We want a collaborative palletizing arm for small packing halls: six axes, a suction gripper, and a column that raises the whole arm as the stack grows. We'd sell about 800 a year through dealers. They install and repair it themselves, so they must be able to swap a single joint on site with ordinary hand tools. It has to lift 12 kg cartons, gripper not counted, and reach 1300 mm. The smallest carton is 200 x 150 mm, and they arrive skewed, so the arm has to see them. Six a minute is fine. Carton tops will be anywhere from 250 mm to 1.5 m off the floor, at 1 m from the middle of the stand. Give me at least 250 mm of lift, in 5 seconds or less.

Nobody may drill the floor. The stand gets 1.1 x 1.0 m, and it mustn't tip or creep when the arm stops hard. During installation one person lifts 25 kg at most and two lift 50 kg; a forklift does the rest. People work beside it without a fence, so ISO/TS 15066 applies. If the power goes, the arm stays up and the carton stays on. The halls run from 0 to 50 °C and they're dusty: IP54 for the arm itself. Our control box supplies 48 V, 1500 W at most, and talks EtherCAT. There is 6 bar air. Dealers fit other tools too, so the tool flange must be ISO 9409-1-50-4-M6.

Build cost should stay under 14,000 euros. We're a metalworking shop that builds machines. No single mould or die may cost more than 30,000 euros, and we have three fitters for all of it.

**Design reasoning**

**What a 12 kg carton asks of each joint**

I allow 3.5 kg for the gripper, so 15.5 kg hangs on the flange. With the arm level, that gives 15.5 × 9.81 × 1.3 = 198 N m at the shoulder, J2. The arm's own weight and the gripper's offset add about 120 N m. I estimate 317 N m at J2 and 147 N m at the elbow, J3, both still to be measured.

Cartons hang flat, so the last axis stands vertical. The gripper's centre is 62 mm beside that axis, and the axis is 106 mm from J4. J4 therefore sees 15.5 × 9.81 × 0.168 = 26 N m plus a little for the wrist, and J5 sees about 9 N m. J1 and J6 carry no weight, only acceleration.

**An arm that folds past itself**

The reach splits into 636 mm of upper arm, 558 mm of forearm and 106 mm of wrist. A forearm in line with the upper arm would strike it when folded. I set the two side by side, with centre lines 131 mm apart, which leaves 39 mm between the tubes at their waists. The price is a cranked elbow casting.

**One joint design in three sizes**

Six equal joints would put shoulder weight in the wrist, and six different ones would cost too much to tool and stock. I use one design in three sizes: large for J1 and J2, medium for J3, small for J4 to J6. Each has a bought strain wave gear with its own crossed roller bearing, a frameless motor, a brake, two encoders and a drive board, all around a hollow shaft.

At 77% gear efficiency the motors hold:
- J2: 3.6 × 121 × 0.77 = 335 N m, against 317.
- J3: 2 × 101 × 0.77 = 155 N m, against 147.
- J4: 0.5 × 101 × 0.77 = 39 N m, against less than 30.

The gears are the tighter limit. Size 32 at J2 allows 280 N m as the mean of a cycle and 450 N m at peak; size 25 at J3 allows 140 and 200. The next gear above size 32 is about 170 mm across instead of 142, and would make both big joints wider and heavier. I keep size 32 and accept the limit on duty at full stretch.

**Joints a dealer can separate**

A face flange with M5 heads outside the 148 mm skin would grow to about 170 mm. Instead, a thin collar slides over a turned spigot and countersunk radial screws draw it tight. At the large joints, 18 M5 screws give 18 × 5.8 kN × 0.2 × 0.066 m = 1,380 N m by friction. A brake stop gives 569 N m. There are no dowels, so any spare joint fits, and one screw sits 3° off pitch so that a link goes on only one way. Rubber bands cover the screws.

**Brakes beside the shaft**

A spring-applied disc brake needs a coil ring around the shaft, which adds length to all six joints. I use a hardened ratchet clamped between friction washers, 13 mm long with its retaining ring. A spring lifts an 8 mm pin between its arms when power goes, and the ratchet slips until the rotor stops. The solenoid that holds the pin down takes 8² / 96 = 0.7 W. Slip torque at J2 is 4.7 × 121 = 569 N m, well over the 317 N m it must hold. It is also over the gear's 450 N m peak, as are J3's 2.6 × 101 = 263 over 200 and the wrist's 0.8 × 101 = 81 over 54. Before release, the gear maker's limit for emergency stops and their number must be checked, or the slip torque lowered.

**A lift that stays stiff**

A two-stage telescope would add another pair of sliding fits. One 165 mm aluminium tube in a 220 mm steel column does the job with 300 mm of stroke. Its upper bush and lower guide bands are still about 250 mm apart at the top. I estimate 1,060 N m of overturning in a hard stop, so the bush takes 1,060 / 0.25 = 4.2 kN, or 0.6 MPa. A bronze key in a slot carries J1's torque.

The bought ball screw actuator raises about 66 kg, or 650 N, and is rated for 2,000 N.

**Standing without floor bolts**

The foot is a steel cross, 980 × 860 mm, on eight rubber pads. The nearest tipping line is 376 mm from the centre. The stand's parts come to about 470 kg. I reckon with only 433, so it resists 433 × 9.81 × 0.376 = 1,597 N m. With the arm on it, pads with a friction of 0.4 hold 0.4 × 469 × 9.81 × 0.444 = 817 N m against J1's 569. Most of the weight is flame-cut steel, cheap and compact, in sixteen plates of 20.7 kg so that one person can load them.

**Gripping small and skewed cartons**

A few large cups would miss a 200 × 150 mm carton's edges. Fourteen 40 mm cups sit in rows of 5, 4 and 5, and eight of them land on that carton. At 0.6 bar each pulls 75 N, so 600 N hold 118 N of carton. A 1 mm restrictor in each cup limits the leak where there is no carton. The suction valve is open without power. A camera beside the tool flange finds the carton.

**Castings and tooling at 800 a year**

Pressure die casting needs dies beyond the tooling limit, and milling the housings from solid wastes most of the block. Housings, base and elbow are gravity die cast in A356-T6, with sand cores where the necks are hollow. The two arm tubes are sand cast with their spigots. Only seats, ports and holes are machined.

Shafts are 42CrMo4, hardened and ground for the bearing and gear seats. Output flanges are turned from 7075-T6, and bearing plates, cable tubes and joint rings from 6061-T6. Caps are moulded in PC-ABS with draft and a slanted parting. The lift tube and column are sawn from ground and honed stock, which saves most turning and boring.

**Wires inside, air outside**

Power, EtherCAT and the camera pair run through the hollow joints, in bores of 22 mm and 14 mm at the wrist. They are tied on both sides of each joint so that they twist instead of bending. The 6 mm air hose runs outside in holders and a conduit, where it can be replaced without opening the arm.

**Building on the bench**

With three fitters, each joint is built and run in on the bench. The stand goes together first, then the arm from the base up: thread the harness, seat the collar, tighten the radial screws crosswise. Caps follow, then gripper and hose; each cap comes off with three screws for service.

**Check against the brief**

- Reach: met, 1300 mm.
- 12 kg carton: by estimate the motors hold it with 5% to spare, to be tested at 50 °C, where they hold less. At full stretch J2 and J3 exceed their gears' mean limits while the carton hangs there, which is allowed as a peak. At 1 m J2 stays under 272 N m; J3 still reaches 147 whenever the forearm is level. With the empty way back, the means are ∛((317³ + 164³) / 2) = 263 and ∛((147³ + 69³) / 2) = 121 N m, inside both limits. Starts and stops add to them, to be tested.
- Six a minute: to be tested. Two half-turns of J1 take at least 3 s of the 10. The controller lets a full carton at full stretch rise at 100°/s at most, which takes 317 × 1.75 = 555 W. At 120°/s, 317 × 2.09 = 664 W would exceed the motor's 750 × 0.77 = 578 W.
- Carton heights at 1 m: met. The arm reaches 1.13 m at the top height and 1.25 m at the bottom one.
- Smallest carton: eight cups fit on it, but the six open ones leak up to 6 × 7.5 = 45 l/min. The vacuum left has to be worked out from the ejector's curve. Finding skewed cartons: to be tested.
- Lift: met, 300 mm in 3.8 s.
- Floor space: met, 980 × 860 mm, without floor bolts.
- Tipping: 1,597 N m against an estimated 1,060. The usual margin is 1.5. Twelve ballast plates would give only 350 × 9.81 × 0.376 = 1,290 N m, a margin of 1.2, so there are sixteen. With the lift up a stop has a longer lever, so on this reckoning the margin falls below 1.5. The moment there, and with every joint stopping at once, must be worked out, and plates added or the foot widened within 1.1 × 1.0 m. Both cases are then to be tested.
- Creeping: to be tested. The pads hold a stop of J1 alone, but a power cut stops every joint at once, and a greasy floor grips less. Twelve ballast plates would hold 672 N m. Sixteen hold 817, which still needs a friction of 0.28 against J1's stop, so the dealer degreases the floor under the pads before the stand is set down.
- Hand lifting: met, 20.7 kg plates and 36.5 kg for arm with gripper.
- Power loss: missed. The brakes hold, but the load can settle about 40 mm in all before the pins catch: 17 mm from J2 (90° / 121 at 1.3 m), 21 mm from J3 (180° / 101 at 0.66 m) and a little from J4. That can trap a hand, so capacitors must let the drives first turn each ratchet back onto its pin. Their size and place, and how the drives do this once the 48 V is cut, have to be worked out. The carton stays on while there is air. If air fails too, uncovered cups bleed the vacuum away. An air receiver with a check valve must then feed the ejector until the carton is taken off. Its volume has to be worked out from the air that the ejector uses. It runs dry in the end, so how long it holds a small carton is to be tested.
- IP54 and 0 to 50 °C: to be tested. IP54 excludes the gripper.
- ISO/TS 15066: missed. At 120°/s a carton 1 m out does 2.1 m/s: safety scanners must slow the arm and stop the lift near people, which costs pace. Where they sit, how far out they must see a person and how they reach arm and lift safely have to be worked out. The force of a touch is then to be tested.
- Supply: 48 V met. EtherCAT met for the arm, missed for the lift, whose bought drive needs CAN. The camera also needs a 100BASE-T1 port, and the column's sensor 24 V. A small cabinet ships with the arm to fill these gaps, and stands beside the control box; like the box, it is not drawn. It holds an EtherCAT-to-CAN gateway, a vision computer that sends the carton's position over EtherCAT, and a 24 V supply. It runs from the mains, because the arm alone can peak at 31 A × 48 V = 1,488 W. Arm and lift together could peak at 36 A × 48 V = 1,730 W, so the controller keeps their peaks apart. The arm's own peak leaves only 12 W of the 1,500, so that limit stays open until the peak is measured.
- Tool flange: met, four M6 and a 6 mm pin hole on a 50 mm circle, with a 63 mm boss and a 31.5 mm recess.
- 6 bar air: to be tested. The ejector is rated at 6 bar, and about 5.5 m of hose with a 4 mm bore takes some of that on the way. The ejector so gets less than its rating: I must work out the drop, and choose a wider hose or an ejector for lower pressure.
- Joint swap: hex keys and a cutter for the cable ties should do, but the arm must be recalibrated. To be tested.
- Cost: not costed. The shared joint design, gravity and sand castings, stock tubes and plain steel ballast serve it. Tool prices are not quoted either. I need both before release, against 14,000 euros an arm and 30,000 a tool.
- Three fitters: not shown. 800 arms a year are 4,800 joints, or 1,600 for each fitter, besides stands and grippers. The hours have to be worked out.

The arm's joints have no hard stops. The controller keeps J2 between −125° and +140°, because beyond that the upper arm's hose holder meets the top plate. The air hose bends tighter than it should at the ends of travel, so it is a wearing part. Software must stop short of that: a burst hose drops the carton, so a safe hold on it is missed here too. The angles at which each bow of the hose gets too tight have to be worked out.

The model below has no scanners, capacitors, receiver or hose limits yet, and I won't release it without them.

design.py (build123d, millimetres) builds the pieces and their assembly, and ends with product, the parts list, where each made piece names the folder of its shop programs. Its other words: bodies: what moves as one, the first standing still; joins: how the copies of a body hold; joints: a tree, each at 0 in the pose drawn; stops: copies that meet at the end of a range; couples: gears, screws, belts and cables; followers: pushed along until they touch; springs: their two ends; order: each copy with the way it comes from, and how far; show: about six seconds of the product at work; yearly: how many are made in a year; spec: the ratings, loads, sizes and flows of such a product; drives: what moves each axis; tools: tool points with their payload; harnesses: wires and cables with their ends, holds and runs, cut to length; tolerances: datums, sizes and fits that matter, by piece. Part 1 of 5:

FILE: design.py
"""Six-axis collaborative arm, 12 kg and 1300 mm, with an area suction gripper, on a ballasted lifting column."""

import functools
import math
from collections import namedtuple
from types import SimpleNamespace as Sizes

from build123d import *


# ---------------------------------------------------------------- axes and pose
MOUNT_Z = 720  # top of the column
SHOULDER_Z, UPPER_ARM, FOREARM, WRIST_OFFSET, WRIST, TOOL = 165.2, 636.1, 557.9, 156.3, 106, 113.2
POSE = dict(J1=18, J2=30, J3=83, J4=-23, J5=90, J6=18)  # from the arm standing straight up
TRAVEL = dict(J1=270, J2=180, J3=166, J4=180, J5=180, J6=270)
BASE_HIGH = 62
SHOULDER_NECK, ROOT_NECK, ELBOW_NECK, WRIST_NECK = 78, 98, 76, 48  # from a barrel's axis to the port on its side
ELBOW_FACE, ELBOW_REACH = 99, 64  # output of J3 beside J1; from J3 to the forearm's port

# ---------------------------------------------------------------- screws, fits
PITCH = {2: 0.4, 3: 0.5, 4: 0.7, 5: 0.8, 6: 1, 8: 1.25, 10: 1.5}
CLEAR = {2: 2.4, 3: 3.4, 4: 4.5, 5: 5.5, 6: 6.6, 8: 9, 10: 11}
HEAD = {2: 3.8, 3: 5.5, 4: 7, 5: 8.5, 6: 10, 8: 13, 10: 16}
KEY = {2: 1.5, 3: 2.5, 4: 3, 5: 4, 6: 5, 8: 6, 10: 8}
SINK = {3: 6, 4: 7.6, 5: 9.2, 6: 11, 8: 14, 10: 17.5}
LEAD, PLAY, FLUSH = 0.5, 0.02, 0.25  # lead-in chamfer; radial play of a turned pilot; depth of a sunk head
SNUG, FIRM, TIGHT = 0.008, 0.02, 0.035  # radial interference on a ground seat, on a turned one, and of a plastic plug
EASY, RELIEF = 0.06, 0.3  # radial play of a loose pilot; end play of a tube's spigot
UNDER_REAMED = 0.02  # a hole that grips an m6 dowel

# ---------------------------------------------------------------- ports: radial screws draw a thin collar tight on its spigot
# Friction of 0.2 carries the torque without play: 1390, 630, 200, 1410, 820 and 490 N m in this order, twice a brake stop or more. Any joint or tube fits any other
Port = namedtuple("Port", "r collar spigot throat high ring screw screw_z screw_long count first")
LARGE_PORT = Port(74, 71, 66, 58, 22, 8, 5, 14.5, 12, 18, 5)
MEDIUM_PORT = Port(59, 56, 52, 44, 17, 6, 4, 11, 10, 18, 5)
SMALL_PORT = Port(43, 40, 37, 30.5, 12, 4, 3, 7.5, 10, 16, 11.25)
ROOT_PORT = Port(68, 66, 61, 53, 15, 0, 5, 7.5, 16, 20, 9)
UPPER_PORT = Port(55, 53, 49, 41, 13, 0, 4, 6.5, 12, 24, 7.5)
FOREARM_PORT = Port(43, 40, 36, 28, 12, 0, 4, 6, 12, 20, 9)
OFF_PITCH = 3  # degrees, of the first screw, so that a link goes on one way only
BAND_STRETCH = 0.7  # of a cover band's radius, on its collar

# ---------------------------------------------------------------- brakes, encoders and boards in two sizes; heights are above the housing's deck
LARGE_REAR = Sizes(name="Large", shaft_bore=13.5, tube_r=12.5, tube_bore=11, ratchet_seat=16, flats=30.5, groove_r=15.15, clip=1.5, ledge_r=41.3,
                   root_r=21.5, tooth_r=45.2, arm=11, magnet_r=28, track_r=24.3, poles=64, pillar_r=50, board_r=54, notch_x=42, tie_x=-15, bridge_x=(-23, 13), bridge_y=-50.5)
SMALL_REAR = Sizes(name="Small", shaft_bore=9, tube_r=8.5, tube_bore=7, ratchet_seat=11, flats=20.6, groove_r=10.5, clip=1.2, ledge_r=28.8,
                   root_r=15, tooth_r=32.7, arm=8, magnet_r=17.25, track_r=13.5, poles=32, pillar_r=36.5, board_r=39.5, notch_x=28, tie_x=-11, bridge_x=(-16, 11), bridge_y=-36)
RECESS, GUARD, RATCHET_Z, RATCHET, TOOTH, TOOTH_BEVEL = 4.5, 1.1, -2.7, 2, 3, 1
LINING, THRUST, CLUTCH_SPRING = 1, 1.5, 3  # friction washer, thrust washer, and working height of the wave spring
CLUTCH_Z, CIRCLIP_Z = RATCHET_Z - LINING - THRUST, RATCHET_Z + RATCHET + LINING + 2 * THRUST + CLUTCH_SPRING
STOP_PIN, STOP_PIN_LONG, STOP_PIN_HOLLOW, STOP_PIN_CLEAR, STOP_PIN_HOLE, BRAKE_LIFT = 8, 10, 7, 0.8, 14.5, 3
STOP_PIN_Z, STEM, STEM_TOP = RATCHET_Z - STOP_PIN_CLEAR - STOP_PIN_LONG, 2.5, STOP_PIN_LONG + 4
BRAKE_ANGLE, PILLAR_ANGLE, MOTOR_HUB_ANGLE, OUTPUT_HUB_ANGLE = 120, 60, 180, 205
SOLENOID_DEEP, SOLENOID_WIDE, SOLENOID_Z, SOLENOID_TOP, SOLENOID_WALL, COIL_R, COIL_LEAD_Z, SHEET = 10, 13, 4.5, 25.5, 1.6, 4.5, 20, 1.5
MAGNET_HIGH, HUB, SENSOR_GAP, BOARD = 1.4, 4, 1.4, 1.6
ENCODER_Z, BOARD_SPACER, NOTCH_WIDE, SHAFT_END = 15, 8, 34, 11.5
DRIVE_Z = ENCODER_Z + BOARD + BOARD_SPACER
GAP_PAD, GAP_PAD_FITTED, BRIDGE_STEP, BRIDGE_SCREWS_X = 1.5, 1.2, 20, 7
for rear in (LARGE_REAR, SMALL_REAR):
    rear.recess_r, rear.rod_r, rear.pin_r = rear.tooth_r + 1.5, rear.tooth_r + 1.7, rear.tooth_r + 2.3
    rear.tube_seat, rear.tube_hub = rear.tube_r - 0.5, rear.tube_r + 1.5

# ---------------------------------------------------------------- joints in three sizes; z runs from the output to the cap
LARGE = Sizes(name="Large", port=LARGE_PORT, rear=LARGE_REAR, r=75, top_r=70, long=195, neck_z=SHOULDER_Z - BASE_HIGH, rim_low=120.5, rim_high=181, rim=2.9, room_x=-1.8, band=25,
              gear=32, ratio=120, gear_r=71, gear_screws_r=66, spline_r=55, spline_screws_r=50, pitch_r=40.6, spline_long=14, ring_z=28.5, gear_end=60, plate=5, long_screw=45, spline_screw=12, spline_count=12,
              bearing="6808", shaft_r=20, cam_fit=0.016, bearing_r=26, washer_leaf=0.65, front_z=14, seal_r=23.5, cord=1.5, front_o=86, rear_o=118,
              stator_r=57.5, gap_r=35, stack=22, turns=7, deck=119, window=(32, 88, 150), tie_post=40, cap_spacer=40, rated=280, peak=450, speed=120, slip=4.7, arms=4, clutch_leaf=1.2)
MEDIUM = Sizes(name="Medium", port=MEDIUM_PORT, rear=LARGE_REAR, r=61, top_r=58, long=156, neck_z=SHOULDER_NECK + LARGE.neck_z - ELBOW_FACE, rim_low=93.5, rim_high=142.5, rim=2.6, room_x=-1.1, band=21,
               gear=25, ratio=100, gear_r=55, gear_screws_r=51, spline_r=42.5, spline_screws_r=38.5, pitch_r=31.7, spline_long=10, ring_z=22.5, gear_end=47, plate=4, long_screw=35, spline_screw=12, spline_count=12,
               bearing="6807", shaft_r=17.5, cam_fit=0.016, bearing_r=23.5, washer_leaf=0.5, front_z=9, seal_r=21, cord=1.5, front_o=66, rear_o=90,
               stator_r=42.5, gap_r=26, stack=22, turns=5, deck=89, window=(28, 68, 118), tie_post=8, cap_spacer=30, rated=140, peak=200, speed=180, slip=2.6, arms=2, clutch_leaf=0.8)
SMALL = Sizes(name="Small", port=SMALL_PORT, rear=SMALL_REAR, r=45, top_r=43, long=117, neck_z=WRIST - WRIST_NECK, rim_low=63.5, rim_high=104.5, rim=2.45, room_x=-0.7, band=15,
              gear=17, ratio=100, gear_r=40, gear_screws_r=37, spline_r=30, spline_screws_r=27, pitch_r=21.6, spline_long=9, ring_z=16.5, gear_end=36, plate=3, long_screw=30, spline_screw=8, spline_count=8,
              bearing="6805", shaft_r=12.5, cam_fit=0.013, bearing_r=18.5, washer_leaf=0.35, front_z=5.5, seal_r=16, cord=1, front_o=46, rear_o=65,
              stator_r=30, gap_r=18, stack=12, turns=2.5, deck=61.5, window=(20, 49, 82), tie_post=20, cap_spacer=20, rated=39, peak=54, speed=180, slip=0.8, arms=4, clutch_leaf=0.5)
BEARING_WIDE, SEAL_WIDE, SEAL_TRACK, WAVE_GAP, GEAR_SCREWS, PILOT = 7, 4, 0.06, 2, 12, 2
CAP_WALL, CAP_EDGE, CAP_RING, BAND_TIP, BAND_LIP, SKIRT, SKIRT_WALL, SKIRT_PLAY = 2, 4, 3, 3.3, 2, 2.3, 1.15, 0.15
GASKET, SQUEEZED, CAP_GASKET, CAP_SQUEEZED = 2, 1.3, 3, 2
for size in (LARGE, MEDIUM, SMALL):
    size.mouth = size.port.high + 0.5
    size.spline_z = size.port.high - PILOT
    size.spline_end = size.spline_z + size.spline_long
    size.front_end = size.front_z + BEARING_WIDE
    size.plate_end = size.gear_end + size.plate
    size.rear_z = size.plate_end - SEAL_WIDE - BEARING_WIDE - 0.5
    size.stack_z = size.plate_end + 0.5 + size.turns
    size.stack_end = size.stack_z + size.stack
    size.room_r = size.top_r - 2
    size.cap_ring_z = size.deck + DRIVE_Z + BOARD + size.cap_spacer
    size.cap_screws_r = size.top_r - 6.5
FOREARM_DROP = ELBOW_FACE - (WRIST_OFFSET - WRIST)  # from the output face of J3 to the forearm's centre line

# ---------------------------------------------------------------- base and arm tubes
BASE_R, BASE_RIM, BASE_BOLTS_R, BASE_PAD, SCOOP_R = 102, 10, 88.5, 14, 23
SOCKET_Z, SOCKET_Y, BASE_COVER_R, BASE_COVER_SCREWS_R, BASE_POST, BASE_POST_LONG = 32, 100, 79, 73.5, (0, -5.5), 40
EARTH_R, EARTH_ANGLE, EARTH_Z, EARTH_RIB, EARTH_LUG = 58, 135, 16, 12, 0.8  # the earth screw's rib, and the terminal under its head
UPPER_TUBE = Sizes(ports=(ROOT_PORT, UPPER_PORT), long=UPPER_ARM - ROOT_NECK - ELBOW_NECK, wall=5, far_turn=0,
                   rows=[(52, 62), (95, 57), (145, 54), (220, 53), (300, 53), (380, 53.5)])
FOREARM_TUBE = Sizes(ports=(FOREARM_PORT, SMALL_PORT), long=FOREARM - ELBOW_REACH - WRIST_NECK, wall=4, far_turn=180,
                     rows=[(70, 40.5), (140, 39), (220, 38.5), (300, 39), (375, 40.5)])
ELBOW_WALL = 5

# ---------------------------------------------------------------- tool end and camera; z = 0 at the output of J6
FLANGE_Z = SMALL.neck_z - TOOL
TOOL_R, TOOL_BORE, TOOL_END, LIGHT_HIGH, LIGHT_SEAT, FLANGE_PILOT = 42, 30, -47, 4, 39, 5
TOOL_SCREWS_R, TOOL_FLAT, SOCKETS_Z, SOCKET_ANGLES, BUTTON_ANGLES = 35.5, 38, -24, (-142, -38), (55, 90, 125)
TOOL_BOARD_R, TOOL_BOARD_SCREWS_R, TOOL_SPACER, CLIP_ANGLE = 28.5, 20.5, 4, 205
TOOL_PAD_AT, TOOL_PAD_WIDE, TOOL_PAD = (-16.3, 13.5), 12, 5
CAMERA_Y, CAMERA_Z, CAMERA_WALL, CAMERA_EDGE, CAMERA_DRAFT = -78, -38, 2.5, 3.5, 1.5
CAMERA_WIDE, CAMERA_DEEP, CAMERA_CORNER, CAMERA_FLOOR, CAMERA_BELLY, CAMERA_TOP, CAMERA_TAPER, CAMERA_CROWN = 70, 50, 20, -74, 10, 45, 2.3, 21
CAMERA_BLEND = [(11, 30.5, -36, 39.5, 20), (46, 22, -4, 37, 8)]  # in the housing, and on the tool body: y, half width, from z, to z, corner
RING_LIGHT_R, NOSE_R, NOSE_TIP_R, NOSE = 15, 11, 5, 10
BRACKET_WIDE, BRACKET_HIGH, SHELF = 30, 26, 6

# ---------------------------------------------------------------- gripper; z = 0 under its manifold
GRIPPER_AT, NECK_X = (42, 45, -148), -42  # from the tool flange
MANIFOLD_LONG, MANIFOLD_WIDE, MANIFOLD_CORNER, MANIFOLD, LID, BUMPER, BUMPER_HIGH = 292, 165, 30, 13, 3, 2.5, 17
LID_TOP = MANIFOLD + LID
CUP_PITCH, CUP_ROWS, CHANNEL, CHANNEL_DEEP, REBATE = 56, 41, 14, 6, 25
CUPS = [(CUP_PITCH * (k - (count - 1) / 2), y) for y, count in ((-CUP_ROWS, 5), (0, 4), (CUP_ROWS, 5)) for k in range(count)]
G18, G18_PITCH = 9.73, 0.907
ADAPTER_R, ADAPTER, ADAPTER_FLAT, BLOCK, BLOCK_FROM, BLOCK_TO, BLOCK_HIGH = 31.5, 16, 29, 24, 12, 76, 41
NECK_R, NECK_FOOT_R, NECK_FOOT, NECK_SCREWS, TONGUE, TONGUE_HIGH, TONGUE_X = 15, 32, 6, 17, 10, 24, -2
COVER_DECK = [(0, -146, 146, 82.5, 30), (12, -144.5, 145, 81, 30), (22, -140, 142, 78, 30), (30, -130, 137, 72, 29), (34, -116, 128, 62, 26)]  # z, from x, to x, half width, corner
COVER_HUMP = [(20, -62, 139, 76, 30), (36, -40, 131, 68, 28), (50, -19, 121, 57, 24), (62, 0, 108, 45, 18), (72, 18, 92, 32, 12)]
COVER_WALL, COVER_SCREWS = 2.5, [(x, y) for x in (-122, 122) for y in (-56, 56)]
LID_SCREWS = [(x, y) for x in (-90, 0, 90) for y in (-66, 66)] + [(-132, 0), (132, 0)]
EJECTOR_X, VALVE_AT, SWITCH_X = 55, (-94, 18), -52

# ---------------------------------------------------------------- column, ballast, hose holders
FOOT_LONG, FOOT_WIDE, FOOT, OUTRIGGERS, OUTRIGGER_WIDE = 980, 420, 20, 860, 200
PAD, PAD_WIDE, PAD_IN = 3, 60, 35
FOOT_TOP = PAD + FOOT
COLUMN_R, COLUMN_WALL, COLLAR, LIFT_R, LIFT_OUT, TOP_PLATE_R, TOP_PLATE = 110, 10, 14, 82.5, 35, 125, 15
LIFT_TOP = MOUNT_Z - TOP_PLATE
COLUMN_TOP = LIFT_TOP - LIFT_OUT - COLLAR
STROKE, LIFT_LONG, LIFT_WALL, GUIDE, BUSH_WALL, GUIDE_PLAY, LIFT_PILOT = 300, 600, 15, 40, 2.5, 0.05, 0.1
LIFT_KEY_WIDE, LIFT_KEY_LONG, LIFT_KEY_SUNK, KEY_BAND = 28, 90, 4, 0.015
ROD_CLEAR, ROD_SINK, ROD_SUNK = 13, 24, 12.5
STRIP_ANGLE, STRIP_WIDE, STRIP_OUT, STRIP_FROM, STRIP_TO = -30, 46, 116, 40, 636
SENSOR_PLATE, SENSOR_PLATE_LONG, SENSOR_Z, SENSOR_LONG, CLIP_Z = 3, 140, 558, 30, 478
BALLAST_LONG, BALLAST_WIDE, BALLAST, BALLAST_Y, BALLAST_COUNT = 310, 290, 30, 330, 8
POST_X, POST_R, POST_LONG = 100, 15, 305
CONDUIT_R, CONDUIT_END, HOLDER_OUT, STRAP_WIDE, STRAP, SADDLE_PAD, SADDLE_PAD_WIDE = 13, 8, 47, 25, 3, 4, 36
HOLDERS = dict(wrist=(275, -72), elbow=(48, -112), shoulder=(100, 198))  # along the link, and round it
HOSE_R, HOSE_CLIP_OUT, HOSE_CLIP_FOOT, GROMMET_LIP, INLET_TURN = 3, 9, 26, 1.5, 135
HOSE_CLIPS = {"Wrist": (SMALL, 52, 146, 25), "Shoulder": (LARGE, 38, 95, 100), "Waist": (LARGE, 48, 293, 0)}  # barrel, along it, round it, slant
CONDUIT_TAIL = [(-97, 79, 9), (-89, 75, -10), (-76, 48, -41), (-64, -5, -50), (-50, -56, -18)]  # in the forearm tube's frame
CONDUIT_ARCH = [(48, -86, 326), (108, -86, 351), (216, -73, 376), (291, -34, 394), (337, 26, 420), (351, 70, 435), (346, 104, 444), (341, 112, 445)]


# ================================================================ features
Bore = namedtuple("Bore", "at along d depth kind sink pitch", defaults=("drill", None, None))
UP, DOWN = (0, 0, 1), (0, 0, -1)
BOTTOM = (Align.CENTER, Align.CENTER, Align.MIN)


def polar(r, angle, z=0):
    return r * math.cos(math.radians(angle)), r * math.sin(math.radians(angle)), z


def around(count, first=0):
    return [first + 360 * k / count for k in range(count)]


def clearance(at, along, screw, depth, sunk=0):
    """A hole that a screw passes, with a counterbore if its head is sunk."""
    return Bore(at, along, CLEAR[screw], depth, "through", (SINK[screw], sunk) if sunk else None)


def countersunk(at, along, screw, depth):
    """Takes the head of an ISO 10642 screw just under the face."""
    return Bore(at, along, CLEAR[screw], depth, "cone through", (2.24 * screw + 2 * FLUSH, FLUSH))


def tapped(at, along, screw, depth, through=False, pitch=None, sink=None):
    return Bore(at, along, screw, depth, "tap through" if through else "tap", sink, pitch or PITCH[screw])


def drill(holes):
    """Cuts holes into the part being built. A blind thread is drilled three pitches deeper."""
    cutters = []
    for hole in holes:
        r, steps = hole.d / 2, [(hole.d / 2, 0)]
        if "cone" in hole.kind:
            steps = [(hole.sink[0] / 2, 0), (r, hole.sink[0] / 2 - r)]
        elif hole.sink:
            steps = [(hole.sink[0] / 2, 0), (hole.sink[0] / 2, hole.sink[1]), (r, hole.sink[1])]
        steps += [(r, hole.depth)]
        if hole.kind == "tap":
            steps += [(r - hole.pitch / 2, hole.depth), (r - hole.pitch / 2, hole.depth + 3 * hole.pitch)]
        half = Face(Wire.make_polygon([(x, 0, z) for x, z in [(0, 0), *steps, (0, steps[-1][1])]]))
        cutters.append(Plane(hole.at, z_dir=hole.along) * Rot(Z=17) * Solid.revolve(half, 360, Axis.Z))
    add(cutters, mode=Mode.SUBTRACT)


def chamfered(corners):
    """An outline in which a corner (x, y, c) is broken by c."""
    points = []
    for before, (x, y, *broken), after in zip(corners[-1:] + corners, corners, corners[1:] + corners[:1]):
        for other in (before, after) if broken else ():
            step = broken[0] / math.dist((x, y), other[:2])
            points.append((x + (other[0] - x) * step, y + (other[1] - y) * step))
        points += [] if broken else [(x, y)]
    return points


def spin(corners, mode=Mode.ADD, on=Plane.XY):
    """Revolves an outline of (radius, height) about the normal of a plane."""
    with BuildSketch(Plane(on.origin, on.x_dir, -on.y_dir)) as half:
        Polygon(*chamfered(corners), align=None)
    revolve(half.sketch.faces(), Axis(on.origin, on.z_dir), mode=mode)


def turned(corners, holes=()):
    with BuildPart() as piece:
        spin(corners)
        if holes:
            drill(holes)
    return piece.part


def ring(inner, outer, low, high, broken=0):
    return [(r, z, broken) if broken and r else (r, z) for r, z in ((inner, low), (outer, low), (outer, high), (inner, high))]


def plate(outline, thick, holes=(), z=0):
    with BuildPart() as piece:
        extrude((Pos(Z=z) * outline).faces(), thick, UP)
        if holes:
            drill(holes)
    return piece.part


def disc(outer, inner=0):
    with BuildSketch() as outline:
        Circle(outer)
        if inner:
            Circle(inner, mode=Mode.SUBTRACT)
    return outline.sketch


def block(xs, ys, zs, mode=Mode.ADD):
    with Locations((xs[0], ys[0], zs[0])):
        Box(xs[1] - xs[0], ys[1] - ys[0], zs[1] - zs[0], align=Align.MIN, mode=mode)


# ================================================================ ports
def side_plane(reach, z):
    return Plane((reach, 0, z), UP, (1, 0, 0))


def collar_outline(port):
    return [(port.spigot, -1), (port.collar, -1), (port.collar, port.high, 0.3), (port.spigot, port.high, LEAD)]


def port_angles(port):
    first, *others = around(port.count, port.first)
    return [first + OFF_PITCH, *others]


def screw_reach(port):
    """How far a radial screw goes into the spigot."""
    return port.screw_long + FLUSH - (port.collar - port.spigot)


def collar_holes(port, on=Plane.XY):
    def inward(angle, z):
        return tuple(on.from_local_coords(polar(port.collar, angle, z))), tuple(on.from_local_coords(polar(-1, angle)) - on.origin)

    return [countersunk(*inward(a, port.screw_z), port.screw, port.collar - port.spigot + 0.5) for a in port_angles(port)]


def spigot_holes(port):
    return [tapped(polar(port.spigot, a, port.screw_z), polar(-1, a), port.screw, screw_reach(port) + 1.7 * PITCH[port.screw]) for a in port_angles(port)]


def joint_ring_outline(port):
    return ring(port.collar + 0.05, port.r, 0, port.ring, 0.4)


def cover_band_outline(port, low):
    """The rubber band over the radial screws. At a joint a thin lip, 0.4 too long, presses on the turning housing's end face, 1.5 to 2.3 outside the collar when stretched on."""
    # drawn as it is moulded, not stretched
    inner, outer, root = port.collar - BAND_STRETCH, port.r - BAND_STRETCH, port.high - 0.7
    if not low:
        return ring(inner, outer, 0, port.high)
    return [(inner, low), (outer, low), (outer, root), (inner + 2.3, port.high + 0.9), (inner + 1.5, port.high + 0.9), (inner + 1.4, root), (inner, root)]


# ================================================================ joint housings, bands and caps
def skin_r(size, z):
    """A barrel swells from its mouth to its belly, and tapers to the top of its cap."""
    belly, ease = size.rim_low - 14, 12
    if z < belly:
        return size.r - (size.r - size.port.r) * ((belly - z) / (belly - size.mouth)) ** 2
    return size.r - (size.r - size.top_r) * (math.hypot(z - belly, ease) - ease) / (math.hypot(size.long - belly, ease) - ease)


def barrel(size, low, high, inset=0, edge=0):
    side = [(skin_r(size, z) - inset, z) for z in (low + (high - low) * k / 10 for k in range(11))]
    with BuildPart() as solid:
        with BuildSketch(Plane.XZ.rotated((0, 0, 170))) as half:
            with BuildLine():
                Spline(side)
                Polyline(side[-1], (0, high), (0, low), side[0])
            make_face()
            if edge:
                fillet(half.vertices().sort_by_distance(side[-1])[0], edge)
        revolve(axis=Axis.Z)
    return solid.part


def slant(size, low, high):
    """A plane across a barrel that rises toward the neck."""
    return Plane((0, 0, (low + high) / 2), (2 * size.r, 0, high - low), (low - high, 0, 2 * size.r))


def rim_plane(size):
    return slant(size, size.rim_low, size.rim_high)


def seam_plane(size, lift=0):
    return slant(size, size.rim_low + size.band + lift, size.rim_high + BAND_TIP + lift)


def neck(size, port, reach):
    """The side neck: round at its port, and blended into the barrel all round."""
    wide, tall, sunk = port.r + 0.6 * (size.r - port.r), min(port.r + min(reach - size.r, 8), size.neck_z - size.mouth - 0.5), 0.25
    wide = min(wide, tall)
    rails = []
    for angle in around(48, 10):
        c, s, _ = polar(1, angle)
        y, z = wide * s, size.neck_z + tall * c
        root_r = skin_r(size, z) - sunk
        root = Vector(math.sqrt(root_r**2 - y**2), y, z)
        start = Vector(reach, port.r * s, size.neck_z + port.r * c)
        knee = Vector(min((root_r**2 - start.Y * y) / root.X, (reach + root.X) / 2), start.Y, start.Z)
        rails.append([start * (1 - t) ** 2 + knee * 2 * t * (1 - t) + root * t * t for t in (0, 0.25, 0.5, 0.75, 1)] + [Vector(0, 0.7 * y, size.neck_z + 0.7 * tall * c)])
    hoops = [Wire(Edge.make_spline(list(points), periodic=True, parameters=list(range(49)))) for points in zip(*rails)]
    return Solid(Shell([Face(hoops[0]), *Shell.make_loft(hoops[:-1]).faces(), *Shell.make_loft(hoops[-2:], True).faces(), Face(hoops[-1])])).fix()


def housing_front_bore(size):
    """Seats of gear and stator, and the room for the windings."""
    ledge, windings = size.rear.ledge_r, size.stator_r - 1.2
    back = [(windings, size.stack_end + size.turns + 1.5), (ledge, size.stack_end + size.turns + 1.5)] if windings > ledge + 1 else []
    return [(size.gear_r + LEAD, size.mouth), (size.gear_r, size.mouth + LEAD), (size.gear_r, size.plate_end), (size.stator_r + LEAD, size.plate_end),
            (size.stator_r, size.plate_end + LEAD), (size.stator_r, size.stack_end), (windings, size.stack_end), *back, (ledge, size.deck - RECESS)]


def neck_room(size, port, reach):
    """The cored hollow of the neck, the window that takes the wires to the boards, and the notch for the motor's leads."""
    wide, low, high = size.window
    with BuildPart() as room:
        spin([(0, 5 - reach), (port.r - 6, 5 - reach), (port.r - 6, -12), (port.throat, -5), (port.throat, port.high + 5), (0, port.high + 5)], on=side_plane(reach, size.neck_z))
        Cylinder(size.r - 0.5, size.long, rotation=(0, 0, 180), align=BOTTOM, mode=Mode.SUBTRACT)
        with BuildSketch(side_plane(size.stator_r + 3.5, (low + high) / 2)):
            SlotOverall(high - low, wide)
        extrude(amount=size.r - size.stator_r - 2)
        with BuildSketch(Plane((size.stator_r, 0, size.stack_end - 1))):
            SlotOverall(18, 10)
        extrude(amount=size.deck + 3 - size.stack_end)
    return room.part


def housing_front_holes(size):
    deep = size.long_screw - (size.plate_end - size.ring_z) + 1.7 * PITCH[size.port.screw]
    return [tapped(polar(size.gear_screws_r, a, size.plate_end), UP, size.port.screw, deep) for a in around(GEAR_SCREWS, 15)]


def pillars(rear, z=0):
    return [polar(rear.pillar_r, a, z) for a in around(3, PILLAR_ANGLE)]


def tie_post(size, z=0):
    """Beside the window, where the bus from the neck is tied."""
    y = size.window[0] / 2 + 3.3
    return math.sqrt((size.room_r - 4.3) ** 2 - y**2), y, z


def solenoid_frame(rear):
    return Rot(Z=BRAKE_ANGLE) * Pos(X=rear.rod_r)


def stop_pin_hole(size):
    return Bore(polar(size.rear.pin_r, BRAKE_ANGLE, size.deck), DOWN, STOP_PIN, STOP_PIN_HOLE, "flat")


def housing_rear_holes(size):
    """For the boards' pillars, the tie post, the heat bridge and the solenoid's bracket."""
    bracket = [tuple((solenoid_frame(size.rear) * Pos(at)).position) for at in SOLENOID_FEET]
    return [tapped((x, y, size.deck), DOWN, 3, 6) for x, y, _ in [*pillars(size.rear), tie_post(size), *(hole.at for hole in bridge_holes(size.rear)), *bracket]]


def housing(size, port, reach):
    side = side_plane(reach, size.neck_z)
    with BuildPart() as piece:
        add(barrel(size, size.mouth, size.long))
        add(neck(size, port, reach))
        split(bisect_by=rim_plane(size), keep=Keep.BOTTOM)
        spin(collar_outline(port), on=side)
        add(neck_room(size, port, reach), mode=Mode.SUBTRACT)
        spin([(0, size.mouth), *housing_front_bore(size), (size.rear.recess_r, size.deck - RECESS), (size.rear.recess_r, size.deck), (0, size.deck)], Mode.SUBTRACT)
        spin(ring(0, size.room_r - size.room_x, size.deck, size.long), Mode.SUBTRACT, Plane((size.room_x, 0, 0)))
        drill([*housing_front_holes(size), *housing_rear_holes(size), stop_pin_hole(size), *collar_holes(port, side)])
    return piece.part


def cap_screws(size, z=0):
    return [polar(size.cap_screws_r, a, z) for a in around(3)]


def cap_outside(size):
    """The cap's outer form, with its sunk top, its ring groove and three screw notches."""
    seat = size.cap_ring_z + CAP_RING
    with BuildPart() as solid:
        add(barrel(size, size.rim_low, size.long, edge=CAP_EDGE))
        spin([(0, size.long - 0.4), (size.top_r - 11.5, size.long - 0.4), (size.top_r - 11, size.long), (0, size.long)], Mode.SUBTRACT)
        spin([(size.cap_screws_r + r, size.long - deep) for r, deep in ((0.2, 0), (0.5, 0.7), (1.9, 0.7), (2.2, 0))], Mode.SUBTRACT)
        for at in cap_screws(size):
            spin([(0, seat), (1.7, seat), (1.7, seat + CAP_WALL), (3.2, seat + CAP_WALL), (3.5, size.long + 1), (0, size.long + 1)], Mode.SUBTRACT, Plane(at))
    return solid.part


def cap_room(size):
    seat = size.cap_ring_z + CAP_RING
    with BuildPart() as solid:
        add(barrel(size, size.rim_low - 2, size.long - CAP_WALL - 0.3, CAP_WALL, CAP_EDGE - CAP_WALL))
        with BuildSketch(Plane.XY.offset(seat)):
            with PolarLocations(size.cap_screws_r + 4, 3):
                SlotCenterToCenter(8, 9.6)
        extrude(amount=size.long - seat, taper=-2, mode=Mode.SUBTRACT)
    return solid.part


def cap(size):
    with BuildPart() as piece:
        add(cap_outside(size))
        add(cap_room(size), mode=Mode.SUBTRACT)
        split(bisect_by=seam_plane(size))
    return piece.part


def band_outside(size):
    """The slanted band, with the lip that stands in the cap."""
    with BuildPart() as solid:
        add(barrel(size, size.rim_low - 3, size.long))
        split(bisect_by=seam_plane(size), keep=Keep.BOTTOM)
        add(barrel(size, size.rim_low - 2, size.long, CAP_WALL + 0.05))
        split(bisect_by=seam_plane(size, BAND_LIP), keep=Keep.BOTTOM)
    return solid.part


def band_skirt(size):
    """Reaches into the housing's bore, so that a knock on the cap goes into the casting."""
    draft, half = math.tan(math.radians(0.6)), (size.rim_high - size.rim_low) / 2
    r, reach, rim = size.room_r - size.room_x - SKIRT_PLAY, half + 5, rim_plane(size)
    with BuildPart() as solid:
        spin([(0, -reach), (r - draft * reach, -reach), (r + draft * reach, reach), (0, reach)], on=Plane((size.room_x - draft * half, 0, rim.origin.Z)))
        split(bisect_by=rim.offset(CAP_SQUEEZED), keep=Keep.BOTTOM)
        split(bisect_by=rim.offset(-SKIRT))
    return solid.part


def band_room(size):
    return barrel(size, size.rim_low - 4, size.long, size.rim + SKIRT_PLAY + SKIRT_WALL)


def band(size):
    with BuildPart() as piece:
        add(band_outside(size))
        split(bisect_by=rim_plane(size).offset(CAP_SQUEEZED))
        add(band_skirt(size))
        add(band_room(size), mode=Mode.SUBTRACT)
    return piece.part


def gasket_outline(size):
    """Drawn flat, in the plane of the housing's rim. It is self-adhesive, and sticks to the band round the skirt."""
    rim = rim_plane(size)
    with BuildSketch() as outline:
        for inset, mode in ((0.1, Mode.ADD), (size.rim + SKIRT_PLAY, Mode.SUBTRACT)):
            points = []
            for angle in around(24):
                x, y, _ = polar(skin_r(size, rim.origin.Z + polar(size.rim_high - rim.origin.Z, angle)[0]) - inset, angle)
                points.append((x / rim.x_dir.X, y))
            with BuildLine():
                Spline(points, periodic=True)
            make_face(mode=mode)
    return outline.sketch


def cap_ring_outline(size):
    """Stands on the boards' pillars, takes the cap's screws, and carries the cable ties."""
    middle, tip = size.rear.pillar_r, size.cap_screws_r + 2.6
    with BuildSketch() as outline:
        add(disc(max(middle + 2, size.cap_screws_r - 3.5), middle - 3))
        with PolarLocations(middle - 1.3, 3, PILLAR_ANGLE):
            Circle(4.2)
        for x, wide, long in ((5.5, 4, middle - 3.5), (2, 11, 3)):
            with Locations((size.rear.tie_x + x, 3.2)):
                RectangleRounded(wide, long, 1, align=(Align.CENTER, Align.MIN))
        with PolarLocations((middle - 6 + tip) / 2, 3):
            RectangleRounded(tip - middle + 6, 9, 3)
    return outline.sketch


def cap_ring_holes(size):
    return [clearance(at, DOWN, 3, CAP_RING) for at in pillars(size.rear, CAP_RING)] + [tapped(at, DOWN, 3, CAP_RING, True) for at in cap_screws(size, CAP_RING)]


# ================================================================ base, arm tubes, elbow
def base_outside(stock=0):
    """The flared base with its four scoops and the pad for the socket; stock is what the foundry adds."""
    port = LARGE_PORT
    with BuildPart() as solid:
        spin([(0, -stock), (BASE_R + stock / 20, -stock), (BASE_R - BASE_RIM / 20, BASE_RIM), (port.r + 0.3, BASE_HIGH - 5), (port.r - stock * 0.06, BASE_HIGH + stock), (0, BASE_HIGH + stock)])
        with BuildSketch(Plane.XY.offset(4)):
            with Locations((0, SOCKET_Y - 20)):
                RectangleRounded(42, 42, 6)
        extrude(amount=SOCKET_Z + 14, taper=2)
        with BuildSketch(Plane.XY.offset(BASE_PAD)):
            with PolarLocations(port.r + 1 + SCOOP_R + 15, 4, 45):
                SlotCenterToCenter(30, 2 * SCOOP_R)
        extrude(amount=BASE_HIGH, taper=-1, mode=Mode.SUBTRACT)
    return solid.part


def base_room(stock=0):
    throat, top = LARGE_PORT.throat, BASE_HIGH + 24
    with BuildPart() as room:
        spin([(0, -stock), (68 + stock / 20, -stock), (65.8, 44), (throat, BASE_HIGH - 8), (throat - 1.6, top), (0, top)])
        with BuildSketch(Plane.XY.offset(EARTH_Z - 1)):
            with PolarLocations(EARTH_R + EARTH_RIB / 2, 1, EARTH_ANGLE):
                SlotCenterToCenter(EARTH_RIB, EARTH_RIB)
        extrude(amount=top, taper=-1.5, mode=Mode.SUBTRACT)
    return room.part


def earth_hole():
    """Its spot face is left bare."""
    return tapped(polar(EARTH_R, EARTH_ANGLE, EARTH_Z - 1), UP, 4, 13.5, sink=(16, 1))


def base_bolt_holes():
    return [Bore(polar(BASE_BOLTS_R, a, BASE_PAD), DOWN, CLEAR[10], BASE_PAD, "through", (24, 1)) for a in around(4, 45)]


def base_under_holes():
    dowels = [Bore(polar(BASE_BOLTS_R, 0), UP, 6, 9, "ream"), Bore(polar(BASE_BOLTS_R, 180), UP, 6.3, 9)]  # one locates, the other only clocks
    return dowels + [tapped(polar(BASE_COVER_SCREWS_R, a, 4), UP, 3, 6) for a in around(4, 20)]


def base_socket_hole():
    return tapped((0, SOCKET_Y + 2, SOCKET_Z), (0, -1, 0), 20, 40, True, 1.5, (28, 4))


def make_base():
    top = Plane.XY.offset(BASE_HIGH)
    with BuildPart() as piece:
        add(base_outside())
        spin(collar_outline(LARGE_PORT), on=top)
        add(base_room(), mode=Mode.SUBTRACT)
        Cylinder(BASE_COVER_R + 0.5, 4, align=BOTTOM, mode=Mode.SUBTRACT)
        drill(base_bolt_holes() + base_under_holes() + collar_holes(LARGE_PORT, top) + [base_socket_hole(), earth_hole()])
    return piece.part


def base_cover_outline():
    with BuildSketch() as outline:
        Circle(BASE_COVER_R)
        with PolarLocations(BASE_COVER_SCREWS_R, 4, 20):
            Circle(CLEAR[3] / 2 + 0.1, mode=Mode.SUBTRACT)
        with Locations(BASE_POST):
            Circle(CLEAR[3] / 2, mode=Mode.SUBTRACT)
    return outline.sketch


def arm_outside(tube, stock=0):
    """A waisted tube with a spigot at each end."""
    first, last = tube.ports
    side = [(first.r, first.high), *((r, z) for z, r in tube.rows), (last.r, tube.long - last.high)]
    lead = 0.01 if stock else LEAD
    ends = [[(port.r, port.high - stock)] * bool(stock) + [(port.spigot - PLAY + stock, port.high - 1.3 * stock), (port.spigot - PLAY + stock, RELIEF + lead - stock),
            (port.spigot - PLAY + stock - lead, RELIEF - stock), (0, RELIEF - 1.6 * stock)] for port in tube.ports]
    with BuildPart() as solid:
        with BuildSketch(Plane.XZ.rotated((0, 0, 30))):
            with BuildLine():
                Spline(side)
                Polyline(side[0], *ends[0], *((r, tube.long - z) for r, z in ends[1][::-1]), side[-1])
            make_face()
        revolve(axis=Axis.Z)
    return solid.part


def arm_room_outline(tube, past=1):
    first, last = (port.spigot - math.floor(screw_reach(port)) for port in tube.ports)
    ends = [(port.r - tube.wall - 3, port.high + 14) for port in tube.ports]
    return [(0, -past), (first, -past), (first, tube.ports[0].high + 3), ends[0], *((r - tube.wall, z) for z, r in tube.rows),
            (ends[1][0] + 2, tube.long - ends[1][1]), (last, tube.long - tube.ports[1].high - 3), (last, tube.long + past), (0, tube.long + past)]


def arm_holes(tube):
    holes = []
    for port, z, turn, way in zip(tube.ports, (0, tube.long), (0, tube.far_turn), (1, -1)):
        holes += [tapped(polar(port.spigot, turn + way * a, z + way * port.screw_z), polar(-1, turn + way * a), port.screw, screw_reach(port) + FLUSH, True) for a in port_angles(port)]
    return holes


def arm_tube(tube):
    with BuildPart() as piece:
        add(arm_outside(tube))
        spin(arm_room_outline(tube), Mode.SUBTRACT)
        drill(arm_holes(tube))
    return piece.part


def elbow_bend(inset=0):
    """A quarter bend that narrows from the output of J3 to the forearm."""
    wide, slim = MEDIUM_PORT.r, FOREARM_PORT.r
    with BuildPart() as solid:
        for angle in range(0, 91, 10):
            c, s, _ = polar(1, angle)
            centre = FOREARM_DROP + (ELBOW_REACH - FOREARM_DROP) * c * c
            with BuildSketch(Plane((ELBOW_REACH - centre * c, 0, -centre * s), (c, 0.3, s), (s, 0, -c))):
                Circle(slim + (wide - slim) * c * c - inset)
        loft()
    return solid.part


ELBOW_PORTS = ((MEDIUM_PORT, Plane.XY), (FOREARM_PORT, side_plane(ELBOW_REACH, -FOREARM_DROP)))


def elbow_room():
    with BuildPart() as room:
        add(elbow_bend(ELBOW_WALL))
        for port, on in ELBOW_PORTS:
            split(bisect_by=on.offset(-ELBOW_WALL), keep=Keep.BOTTOM)
        for port, on in ELBOW_PORTS:
            spin(ring(0, port.throat, -ELBOW_WALL - 1, port.high + 5), on=on)
    return room.part


def make_elbow():
    with BuildPart() as piece:
        add(elbow_bend())
        for port, on in ELBOW_PORTS:
            spin(collar_outline(port), on=on)
        add(elbow_room(), mode=Mode.SUBTRACT)
        drill([hole for port, on in ELBOW_PORTS for hole in collar_holes(port, on)])
    return piece.part


# ================================================================ inside a joint: flange, shaft, bearing plate, cable tube
def output_flange_outline(size):
    """Its hub reaches into the rotor shaft, and gives the cable tube a long seat."""
    port, rear, floor, top = size.port, size.rear, size.front_z - WAVE_GAP, size.front_end
    return [(rear.tube_seat, 0, 0.3), (port.spigot - PLAY, 0, LEAD), (port.spigot - PLAY, port.high, 0.3), (size.spline_r, port.high, 0.3),
            (size.spline_r, size.spline_z), (size.bearing_r + 2.2, size.spline_z), (size.bearing_r + 2.2, top), (size.bearing_r, top, 0.3), (size.bearing_r, floor),
            (rear.tube_hub, floor), (rear.tube_hub, top), (rear.tube_seat, top, 0.3)]


def o_groove(cord, bore):
    """A face groove that squeezes its O-ring by a quarter: inner radius, outer radius, depth."""
    middle = (bore + cord) / 2
    return middle - 0.75 * cord, middle + 0.75 * cord, 0.75 * cord


def output_holes(size):
    port = size.port
    return [clearance(polar(size.spline_screws_r, a), UP, port.screw, size.spline_z, size.spline_z - port.screw - 0.5) for a in around(size.spline_count)]


def output_flange(size):
    inner, outer, deep = o_groove(size.cord, size.front_o)
    with BuildPart() as piece:
        spin(output_flange_outline(size))
        spin(ring(inner, outer, size.spline_z - deep, size.spline_z), Mode.SUBTRACT)
        drill(output_holes(size) + spigot_holes(size.port))
    return piece.part


def bearing_plate_outline(size):
    """It finds its centre when the rotor is turned, before the long screws are tightened. The bearing slides in, and retaining compound holds it."""
    seat, shoulder = size.bearing_r + 0.012, size.rear_z + BEARING_WIDE
    return [(seat, size.rear_z, 0.3), (size.bearing_r + 2, size.rear_z, 0.3), (size.bearing_r + 2, size.gear_end), (size.gear_r - EASY, size.gear_end, 0.3),
            (size.gear_r - EASY, size.plate_end, LEAD), (size.seal_r, size.plate_end, LEAD), (size.seal_r, shoulder), (seat, shoulder)]


def gear_holes(size, low, high):
    return [clearance(polar(size.gear_screws_r, a, low), UP, size.port.screw, high - low) for a in around(GEAR_SCREWS, 15)]


def bearing_plate(size):
    inner, outer, deep = o_groove(size.cord, size.rear_o)
    with BuildPart() as piece:
        spin(bearing_plate_outline(size))
        spin(ring(inner, outer, size.gear_end, size.gear_end + deep), Mode.SUBTRACT)
        drill(gear_holes(size, size.gear_end, size.plate_end))
    return piece.part


def ground_seats(size):
    """Front bearing, wave generator, rear bearing and the seal's track, which that bearing passes without touching: radius, from, to."""
    # The wave generator is pressed on with H6/p5 of ISO 286, and its seat is ground to the middle of that band
    # The bearings' seats are tight enough to hold the gear's thrust, so the bearings have C3 clearance
    r, seal = size.shaft_r, size.rear_z + BEARING_WIDE
    return (r + SNUG, size.front_z, size.front_end), (r + 1 + size.cam_fit, size.front_end, size.spline_end), (r + SNUG, size.rear_z, seal), (r - SEAL_TRACK, seal, size.stack_z)


def rotor_shaft_outline(size, stock=0):
    """From the front: bearing, wave generator, collar, bearing and seal, rotor, slip clutch, retaining ring (DIN 471), encoder ring. Stock is left for grinding."""
    r, rear, tail = size.shaft_r, size.rear, size.rear.ratchet_seat - 2 * PLAY
    clutch, groove, end, seal = size.deck + CLUTCH_Z, size.deck + CIRCLIP_Z, size.deck + SHAFT_END, size.rear_z + BEARING_WIDE
    seat, hub, _, track = (radius + stock for radius, _, _ in ground_seats(size))
    return [(rear.shaft_bore, size.front_end + 1), (rear.tube_hub + 0.6, size.front_end + 1), (rear.tube_hub + 0.6, size.front_z, 0.3), (seat, size.front_z, LEAD + stock),
            (seat, size.front_end), (hub, size.front_end, 0.3 + stock), (hub, size.spline_end), (r + 1.8, size.spline_end), (r + 1.8, size.rear_z),
            (seat, size.rear_z), *[(seat, seal), (track, seal)] * (not stock), (seat if stock else track, size.stack_z, 0.2 + stock), (r - 0.5, size.stack_z), (r - 0.5, clutch), (tail, clutch),
            (tail, groove - 0.1), (rear.groove_r, groove - 0.1), (rear.groove_r, groove + rear.clip), (tail, groove + rear.clip), (tail, end, 0.3), (rear.shaft_bore, end)]


def rotor_shaft(size):
    rear = size.rear
    with BuildPart() as piece:
        spin(rotor_shaft_outline(size))
        with Locations([(side * (rear.flats / 2 + 2), 0, size.deck + CLUTCH_Z) for side in (-1, 1)]):
            Box(4, 2 * rear.ratchet_seat, SHAFT_END - CLUTCH_Z, align=BOTTOM, mode=Mode.SUBTRACT)
    return piece.part


def cable_tube_outline(size):
    rear, end = size.rear, size.deck + DRIVE_Z + BOARD
    r, seat = rear.tube_r - PLAY, rear.tube_seat + FIRM
    return [(rear.tube_bore, 0, LEAD), (seat, 0, 0.3), (seat, size.front_end), (r, size.front_end), (r, end, 0.3), (rear.tube_bore, end, 0.8)]


# ---------------------------------------------------------------- bought: strain wave gear of the hat type in its crossed roller bearing
def race(size, gap):
    """The V of the raceway, from the front to the back."""
    r, middle = size.spline_r + 0.6 + gap, (size.spline_end + size.gear_end - 3) / 2
    return [(r, middle - 3), (r + 3, middle), (r, middle + 3)]


def flexspline(size):
    cup, end, front = size.pitch_r, size.gear_end, size.front_end + 0.8
    return turned([(cup - 0.4, front), (cup, front), (cup, end - 2), (size.gear_r - PLAY, end - 2), (size.gear_r - PLAY, end), (size.spline_r + 1, end),
                   (size.spline_r + 1, end - 1.5), (cup - 0.4, end - 1.5)], gear_holes(size, end - 2, end))


def spline_holes(size):
    return [tapped(polar(size.spline_screws_r, a, size.spline_z), UP, size.port.screw, size.spline_long, True) for a in around(size.spline_count)]


def circular_spline(size):
    return turned(ring(size.pitch_r + 0.05, size.spline_r - PLAY, size.spline_z, size.spline_end, LEAD), spline_holes(size))


def wave_generator(size):
    front, back, outer = size.front_end + 0.8, size.spline_end, size.pitch_r - 0.45
    return turned([(size.shaft_r + 1, front), (outer, front, 0.3), (outer, back, 0.3), (outer - 1, back), (outer - 1, back - 1), (outer - 4, back - 1), (outer - 4, back), (size.shaft_r + 1, back, 0.3)])


def roller_outer_ring(size):
    r, back = size.spline_r + 0.62, size.gear_end - 2
    return turned([(r, back), *race(size, 0.02)[::-1], (r, size.ring_z), (size.gear_r - PLAY, size.ring_z), (size.gear_r - PLAY, back)], gear_holes(size, size.ring_z, back))


def roller_inner_ring(size):
    r, back = size.spline_r + 0.58, size.gear_end - 3
    return turned([(size.pitch_r + 1, size.spline_end), (r, size.spline_end), *race(size, -0.02), (r, back), (size.pitch_r + 1, back)])


# ---------------------------------------------------------------- bought: frameless motor, bearings, seals
def stator(size):
    """Eighteen wound teeth in a laminated yoke."""
    inner, outer = size.gap_r + 1, size.stator_r - 2.5
    with BuildPart() as piece:
        spin(ring(size.gap_r + 0.25, size.stator_r - PLAY, size.stack_z, size.stack_end, 0.3))
        with BuildSketch(Plane.XY.offset(size.stack_z - size.turns)):
            with PolarLocations((inner + outer) / 2, 18):
                Rectangle(outer - inner, 0.32 * inner)
        extrude(amount=size.stack + 2 * size.turns)
    return piece.part


def rotor(size):
    return turned(ring(size.shaft_r - 0.5 + PLAY, size.gap_r - 0.25, size.stack_z, size.stack_end))


def bearing_inner(size):
    return turned([(size.shaft_r, 0, 0.3), (size.shaft_r + 1.9, 0), (size.shaft_r + 1.9, BEARING_WIDE), (size.shaft_r, BEARING_WIDE, 0.3)])


def bearing_outer(size):
    """With its balls and both seals."""
    lip, land = size.shaft_r + 1.92, size.bearing_r - 1.9
    return turned([(lip, 0.3), (land, 0.3), (land, 0), (size.bearing_r, 0, 0.3), (size.bearing_r, BEARING_WIDE, 0.3), (land, BEARING_WIDE), (land, BEARING_WIDE - 0.3), (lip, BEARING_WIDE - 0.3)])

def waved(inner, outer, thick, high):
    """A ring with four waves, its crests drawn 0.1 into what it presses on."""
    swing = (high + 0.2 - thick) / 2
    hoops = [Wire(Edge.make_spline([polar(r, a, high / 2 + side * thick / 2 + polar(swing, 4 * a)[0]) for a in around(32)], periodic=True, parameters=list(range(33))))
             for r, side in ((inner, -1), (outer, -1), (outer, 1), (inner, 1))]
    with BuildPart() as piece:
        add(Solid(Shell([Shell.make_loft(pair, True).face() for pair in zip(hoops, hoops[1:] + hoops[:1])])).fix())
    return piece.part


def brake_wave_spring(size):
    # its nested turns are drawn as one
    return waved(size.rear.ratchet_seat + 0.4, size.rear.root_r - 0.8, size.clutch_leaf, CLUTCH_SPRING)


def wave_washer(size):
    return waved(size.bearing_r - 2.5, size.bearing_r - 0.3, size.washer_leaf, WAVE_GAP)


def lip_seal(size):
    r, outer = size.shaft_r, size.seal_r
    return turned([(outer - 1, 0), (outer, 0), (outer, SEAL_WIDE), (r + 0.8, SEAL_WIDE), (r - SEAL_TRACK - 0.1, 1), (r + 0.9, 0.6), (r + 1.6, SEAL_WIDE - 1), (outer - 1, SEAL_WIDE - 1)])


def o_ring(bore, cord):
    with BuildPart() as piece:
        Torus((bore + cord) / 2, cord / 2)
    return piece.part


# ================================================================ pin brake; z = 0 on the housing's deck
# A spring lifts the stop pin between the arms of the ratchet, which slips on the rotor shaft between two friction washers. The pin so stops only the
# ratchet's own 20 g, whose arm springs; rotor and load run down against the friction. To release, the motor first turns the arm off the pin.
# Without power: prop the link, take the cap off, and press the button on the plunger (40 N at most, with the pin under load).
SPRING = Sizes(wire=0.3, outer=4.5, coils=11, free=14.5, fitted=STOP_PIN_Z + STOP_PIN_HOLLOW + STOP_PIN_HOLE)  # 0.35 N engaged and 0.66 N released; pin and plunger weigh 0.06 N
# Only the pin's own stem passes the running ratchet, 1.05 off its tips and guided by the housing; the plunger stays 1.2 above it
STOP_PIN_OUTLINE = [(0, STOP_PIN_HOLLOW), (2.5, STOP_PIN_HOLLOW), (2.5, 0), (STOP_PIN / 2 - 0.06, 0, 0.3), (STOP_PIN / 2 - 0.06, STOP_PIN_LONG, 0.2),
                    (STEM / 2, STOP_PIN_LONG, 0.4), (STEM / 2, STEM_TOP, 0.2), (0, STEM_TOP)]


def clutch_force(size):
    """What the wave spring presses with, for two faces with a friction of 0.35."""
    return round(1000 * size.slip / (0.35 * (size.rear.ratchet_seat + size.rear.root_r)), -1)


def ratchet_outline(size):
    """An arm meets the pin with its bevel. At rated speed it takes up the ratchet's own energy (0.44, 0.44 and 0.2 J) with 1280 MPa at most, against a yield of 1550 at 50 HRC.
    The elbow's runs fast for its size, and so has two arms only."""
    rear = size.rear
    side = [(rear.root_r - 1, rear.arm / 2), (rear.tooth_r - TOOTH_BEVEL, TOOTH / 2), (rear.tooth_r, TOOTH / 2 - TOOTH_BEVEL)]
    with BuildSketch() as outline:
        Circle(rear.root_r)
        with PolarLocations(0, size.arms, BRAKE_ANGLE + 105):
            Polygon(*((x, -y) for x, y in side), *side[::-1], align=None)
        fillet([v for v in outline.vertices() if math.hypot(v.X, v.Y) < rear.root_r + 0.1 and abs(v.Y) > 0.01], round(0.75 * rear.arm))
        Circle(rear.ratchet_seat + 0.1, mode=Mode.SUBTRACT)
    return outline.sketch


def thrust_washer_outline(rear):
    """Keyed on the shaft's two flats."""
    with BuildSketch() as outline:
        Circle(rear.root_r)
        with BuildSketch(mode=Mode.SUBTRACT):
            Circle(rear.ratchet_seat + 0.1)
            Rectangle(rear.flats + 0.2, 3 * rear.ratchet_seat, mode=Mode.INTERSECT)
    return outline.sketch


def friction_washer(rear):
    return turned(ring(rear.ratchet_seat + 0.2, rear.root_r, 0, LINING))


def brake_guard(rear):
    """Lines the recess: it keeps the wires off the ratchet, and the clutch's dust off the windings. Drawn floor up, as it is moulded."""
    r, deep = rear.recess_r - 0.05, RECESS - 0.2
    with BuildPart() as piece:
        spin([(rear.root_r + 0.8, 0), (r, 0), (r - 0.05, -deep), (r - 1.08, -deep), (r - 1.12, -GUARD), (rear.root_r + 0.8, -GUARD)])
        fillet(piece.edges().filter_by(GeomType.CIRCLE).group_by(Axis.Z)[1].sort_by(SortBy.RADIUS)[-1], GUARD / 2)
        with Locations((-rear.pin_r, 0)):
            Cylinder(STOP_PIN / 2 + 0.5, 2 * RECESS, mode=Mode.SUBTRACT)
    return piece.part


def retaining_ring(rear):
    with BuildSketch() as outline:
        with Locations((0.5, 0)):
            Circle(rear.groove_r + 2.4)
        with Locations([(-rear.groove_r - 2, side * 2.6) for side in (-1, 1)]):
            Circle(2)
            Circle(0.9, mode=Mode.SUBTRACT)
        Circle(rear.groove_r, mode=Mode.SUBTRACT)
        with Locations((-rear.groove_r, 0)):
            Rectangle(10, 1.6, mode=Mode.SUBTRACT)
    return plate(outline.sketch, rear.clip)


def fold(plane, corner, toward, long, thick):
    """A quarter bend of sheet with an inner radius of one thickness, centred on a plane."""
    with BuildSketch(plane) as quarter:
        with Locations(corner):
            Circle(2 * thick)
            Circle(thick, mode=Mode.SUBTRACT)
            Rectangle(3 * thick, 3 * thick, align=[Align.MIN if way > 0 else Align.MAX for way in toward], mode=Mode.INTERSECT)
    extrude(quarter.sketch.faces(), long / 2, both=True)


SOLENOID_HOLES = [tapped((0, SOLENOID_WIDE / 2, z), (0, -1, 0), 2, SOLENOID_WALL, True) for z in (7.3, 11.8)]
SOLENOID_FEET, UPRIGHT_TOP, FOOT_START = [(0.6, 14, 0), (-2, 20, 0)], 14.5, SOLENOID_WIDE / 2 + 2 * SHEET


def solenoid_foot_outline():
    """It follows the deck round the brake's recess; x is radial."""
    half = SOLENOID_DEEP / 2 - 1
    with BuildSketch() as outline:
        Polygon((-half, FOOT_START), (half, FOOT_START), (half, 15), (0.4, 23.5), (-5.5, 23.5), (-5.5, 17), (-half, 13), align=None)
        fillet([v for v in outline.vertices() if v.Y > FOOT_START + 1], 2)
        with Locations(SOLENOID_FEET):
            Circle(1.6, mode=Mode.SUBTRACT)
    return outline.sketch


def solenoid_upright_outline():
    with BuildSketch() as outline:
        with Locations((0, 2 * SHEET)):
            Rectangle(SOLENOID_DEEP - 2, UPRIGHT_TOP - 2 * SHEET, align=(Align.CENTER, Align.MIN))
        with Locations([(0, hole.at[2]) for hole in SOLENOID_HOLES]):
            Circle(1.1, mode=Mode.SUBTRACT)
    return outline.sketch


def make_solenoid_bracket():
    with BuildPart() as piece:
        extrude(solenoid_foot_outline().faces(), SHEET, UP)
        fold(Plane.YZ, (FOOT_START, 2 * SHEET), (-1, -1), SOLENOID_DEEP - 2, SHEET)
        extrude((Plane.XZ.offset(-SOLENOID_WIDE / 2) * solenoid_upright_outline()).faces(), SHEET, (0, 1, 0))
    return piece.part


# The 96 ohm coil gets the full 48 V for 0.1 s (24 W, 1100 ampere-turns, 1 N on the 4 mm plunger at 3 mm), and is then held at 8 V by pulses
PLUNGER_Z, PLUNGER_FOOT_R, RELEASE_Z, RELEASE_R = SOLENOID_Z + 5, 3, SOLENOID_TOP + 3.5, 3.5


def make_brake_solenoid():
    """The coil in its open frame; the screws end inside the frame's wall."""
    inner = SOLENOID_WIDE / 2 - SOLENOID_WALL
    with BuildPart() as piece:
        block((-SOLENOID_DEEP / 2, SOLENOID_DEEP / 2), (-SOLENOID_WIDE / 2, SOLENOID_WIDE / 2), (SOLENOID_Z, SOLENOID_TOP))
        fillet(piece.edges().filter_by(Axis.Z), 1.5)
        block((-SOLENOID_DEEP, SOLENOID_DEEP), (-inner, inner), (SOLENOID_Z + SOLENOID_WALL, SOLENOID_TOP - SOLENOID_WALL), Mode.SUBTRACT)
        spin(ring(0, COIL_R, SOLENOID_Z, SOLENOID_TOP))
        spin([(0, 0), (1.05, 0), (1.05, PLUNGER_Z), (2.05, PLUNGER_Z), (2.05, SOLENOID_TOP), (0, SOLENOID_TOP)], Mode.SUBTRACT)
        drill(SOLENOID_HOLES)
    return piece.part


def make_solenoid_plunger():
    """Its wide foot finds the stop pin's stem wherever the solenoid is screwed down, and its tail ends in the release button."""
    tip, foot = STOP_PIN_Z + STEM_TOP, SOLENOID_Z - BRAKE_LIFT
    return turned([(0, tip), (PLUNGER_FOOT_R, tip), (PLUNGER_FOOT_R, foot), (1, foot), (1, PLUNGER_Z), (2, PLUNGER_Z), (2, RELEASE_Z),
                   (RELEASE_R, RELEASE_Z), (RELEASE_R, RELEASE_Z + 1.5, LEAD), (0, RELEASE_Z + 1.5)])


# ================================================================ encoders, boards and their heat bridge
# Each encoder ring has a master and a nonius track with poles 1.3 or 1.5 wide, whose field has fallen to 0.1% at the sensor on the board's other side.
# Its hub is set 0.4 off its sensor with a feeler, and comes off again for service.
SET_SCREW_LONG = 4


def hub_hole(bore):
    return tapped((bore + HUB, 0, -MAGNET_HIGH - HUB / 2), (-1, 0, 0), 2, HUB + 0.2, True)
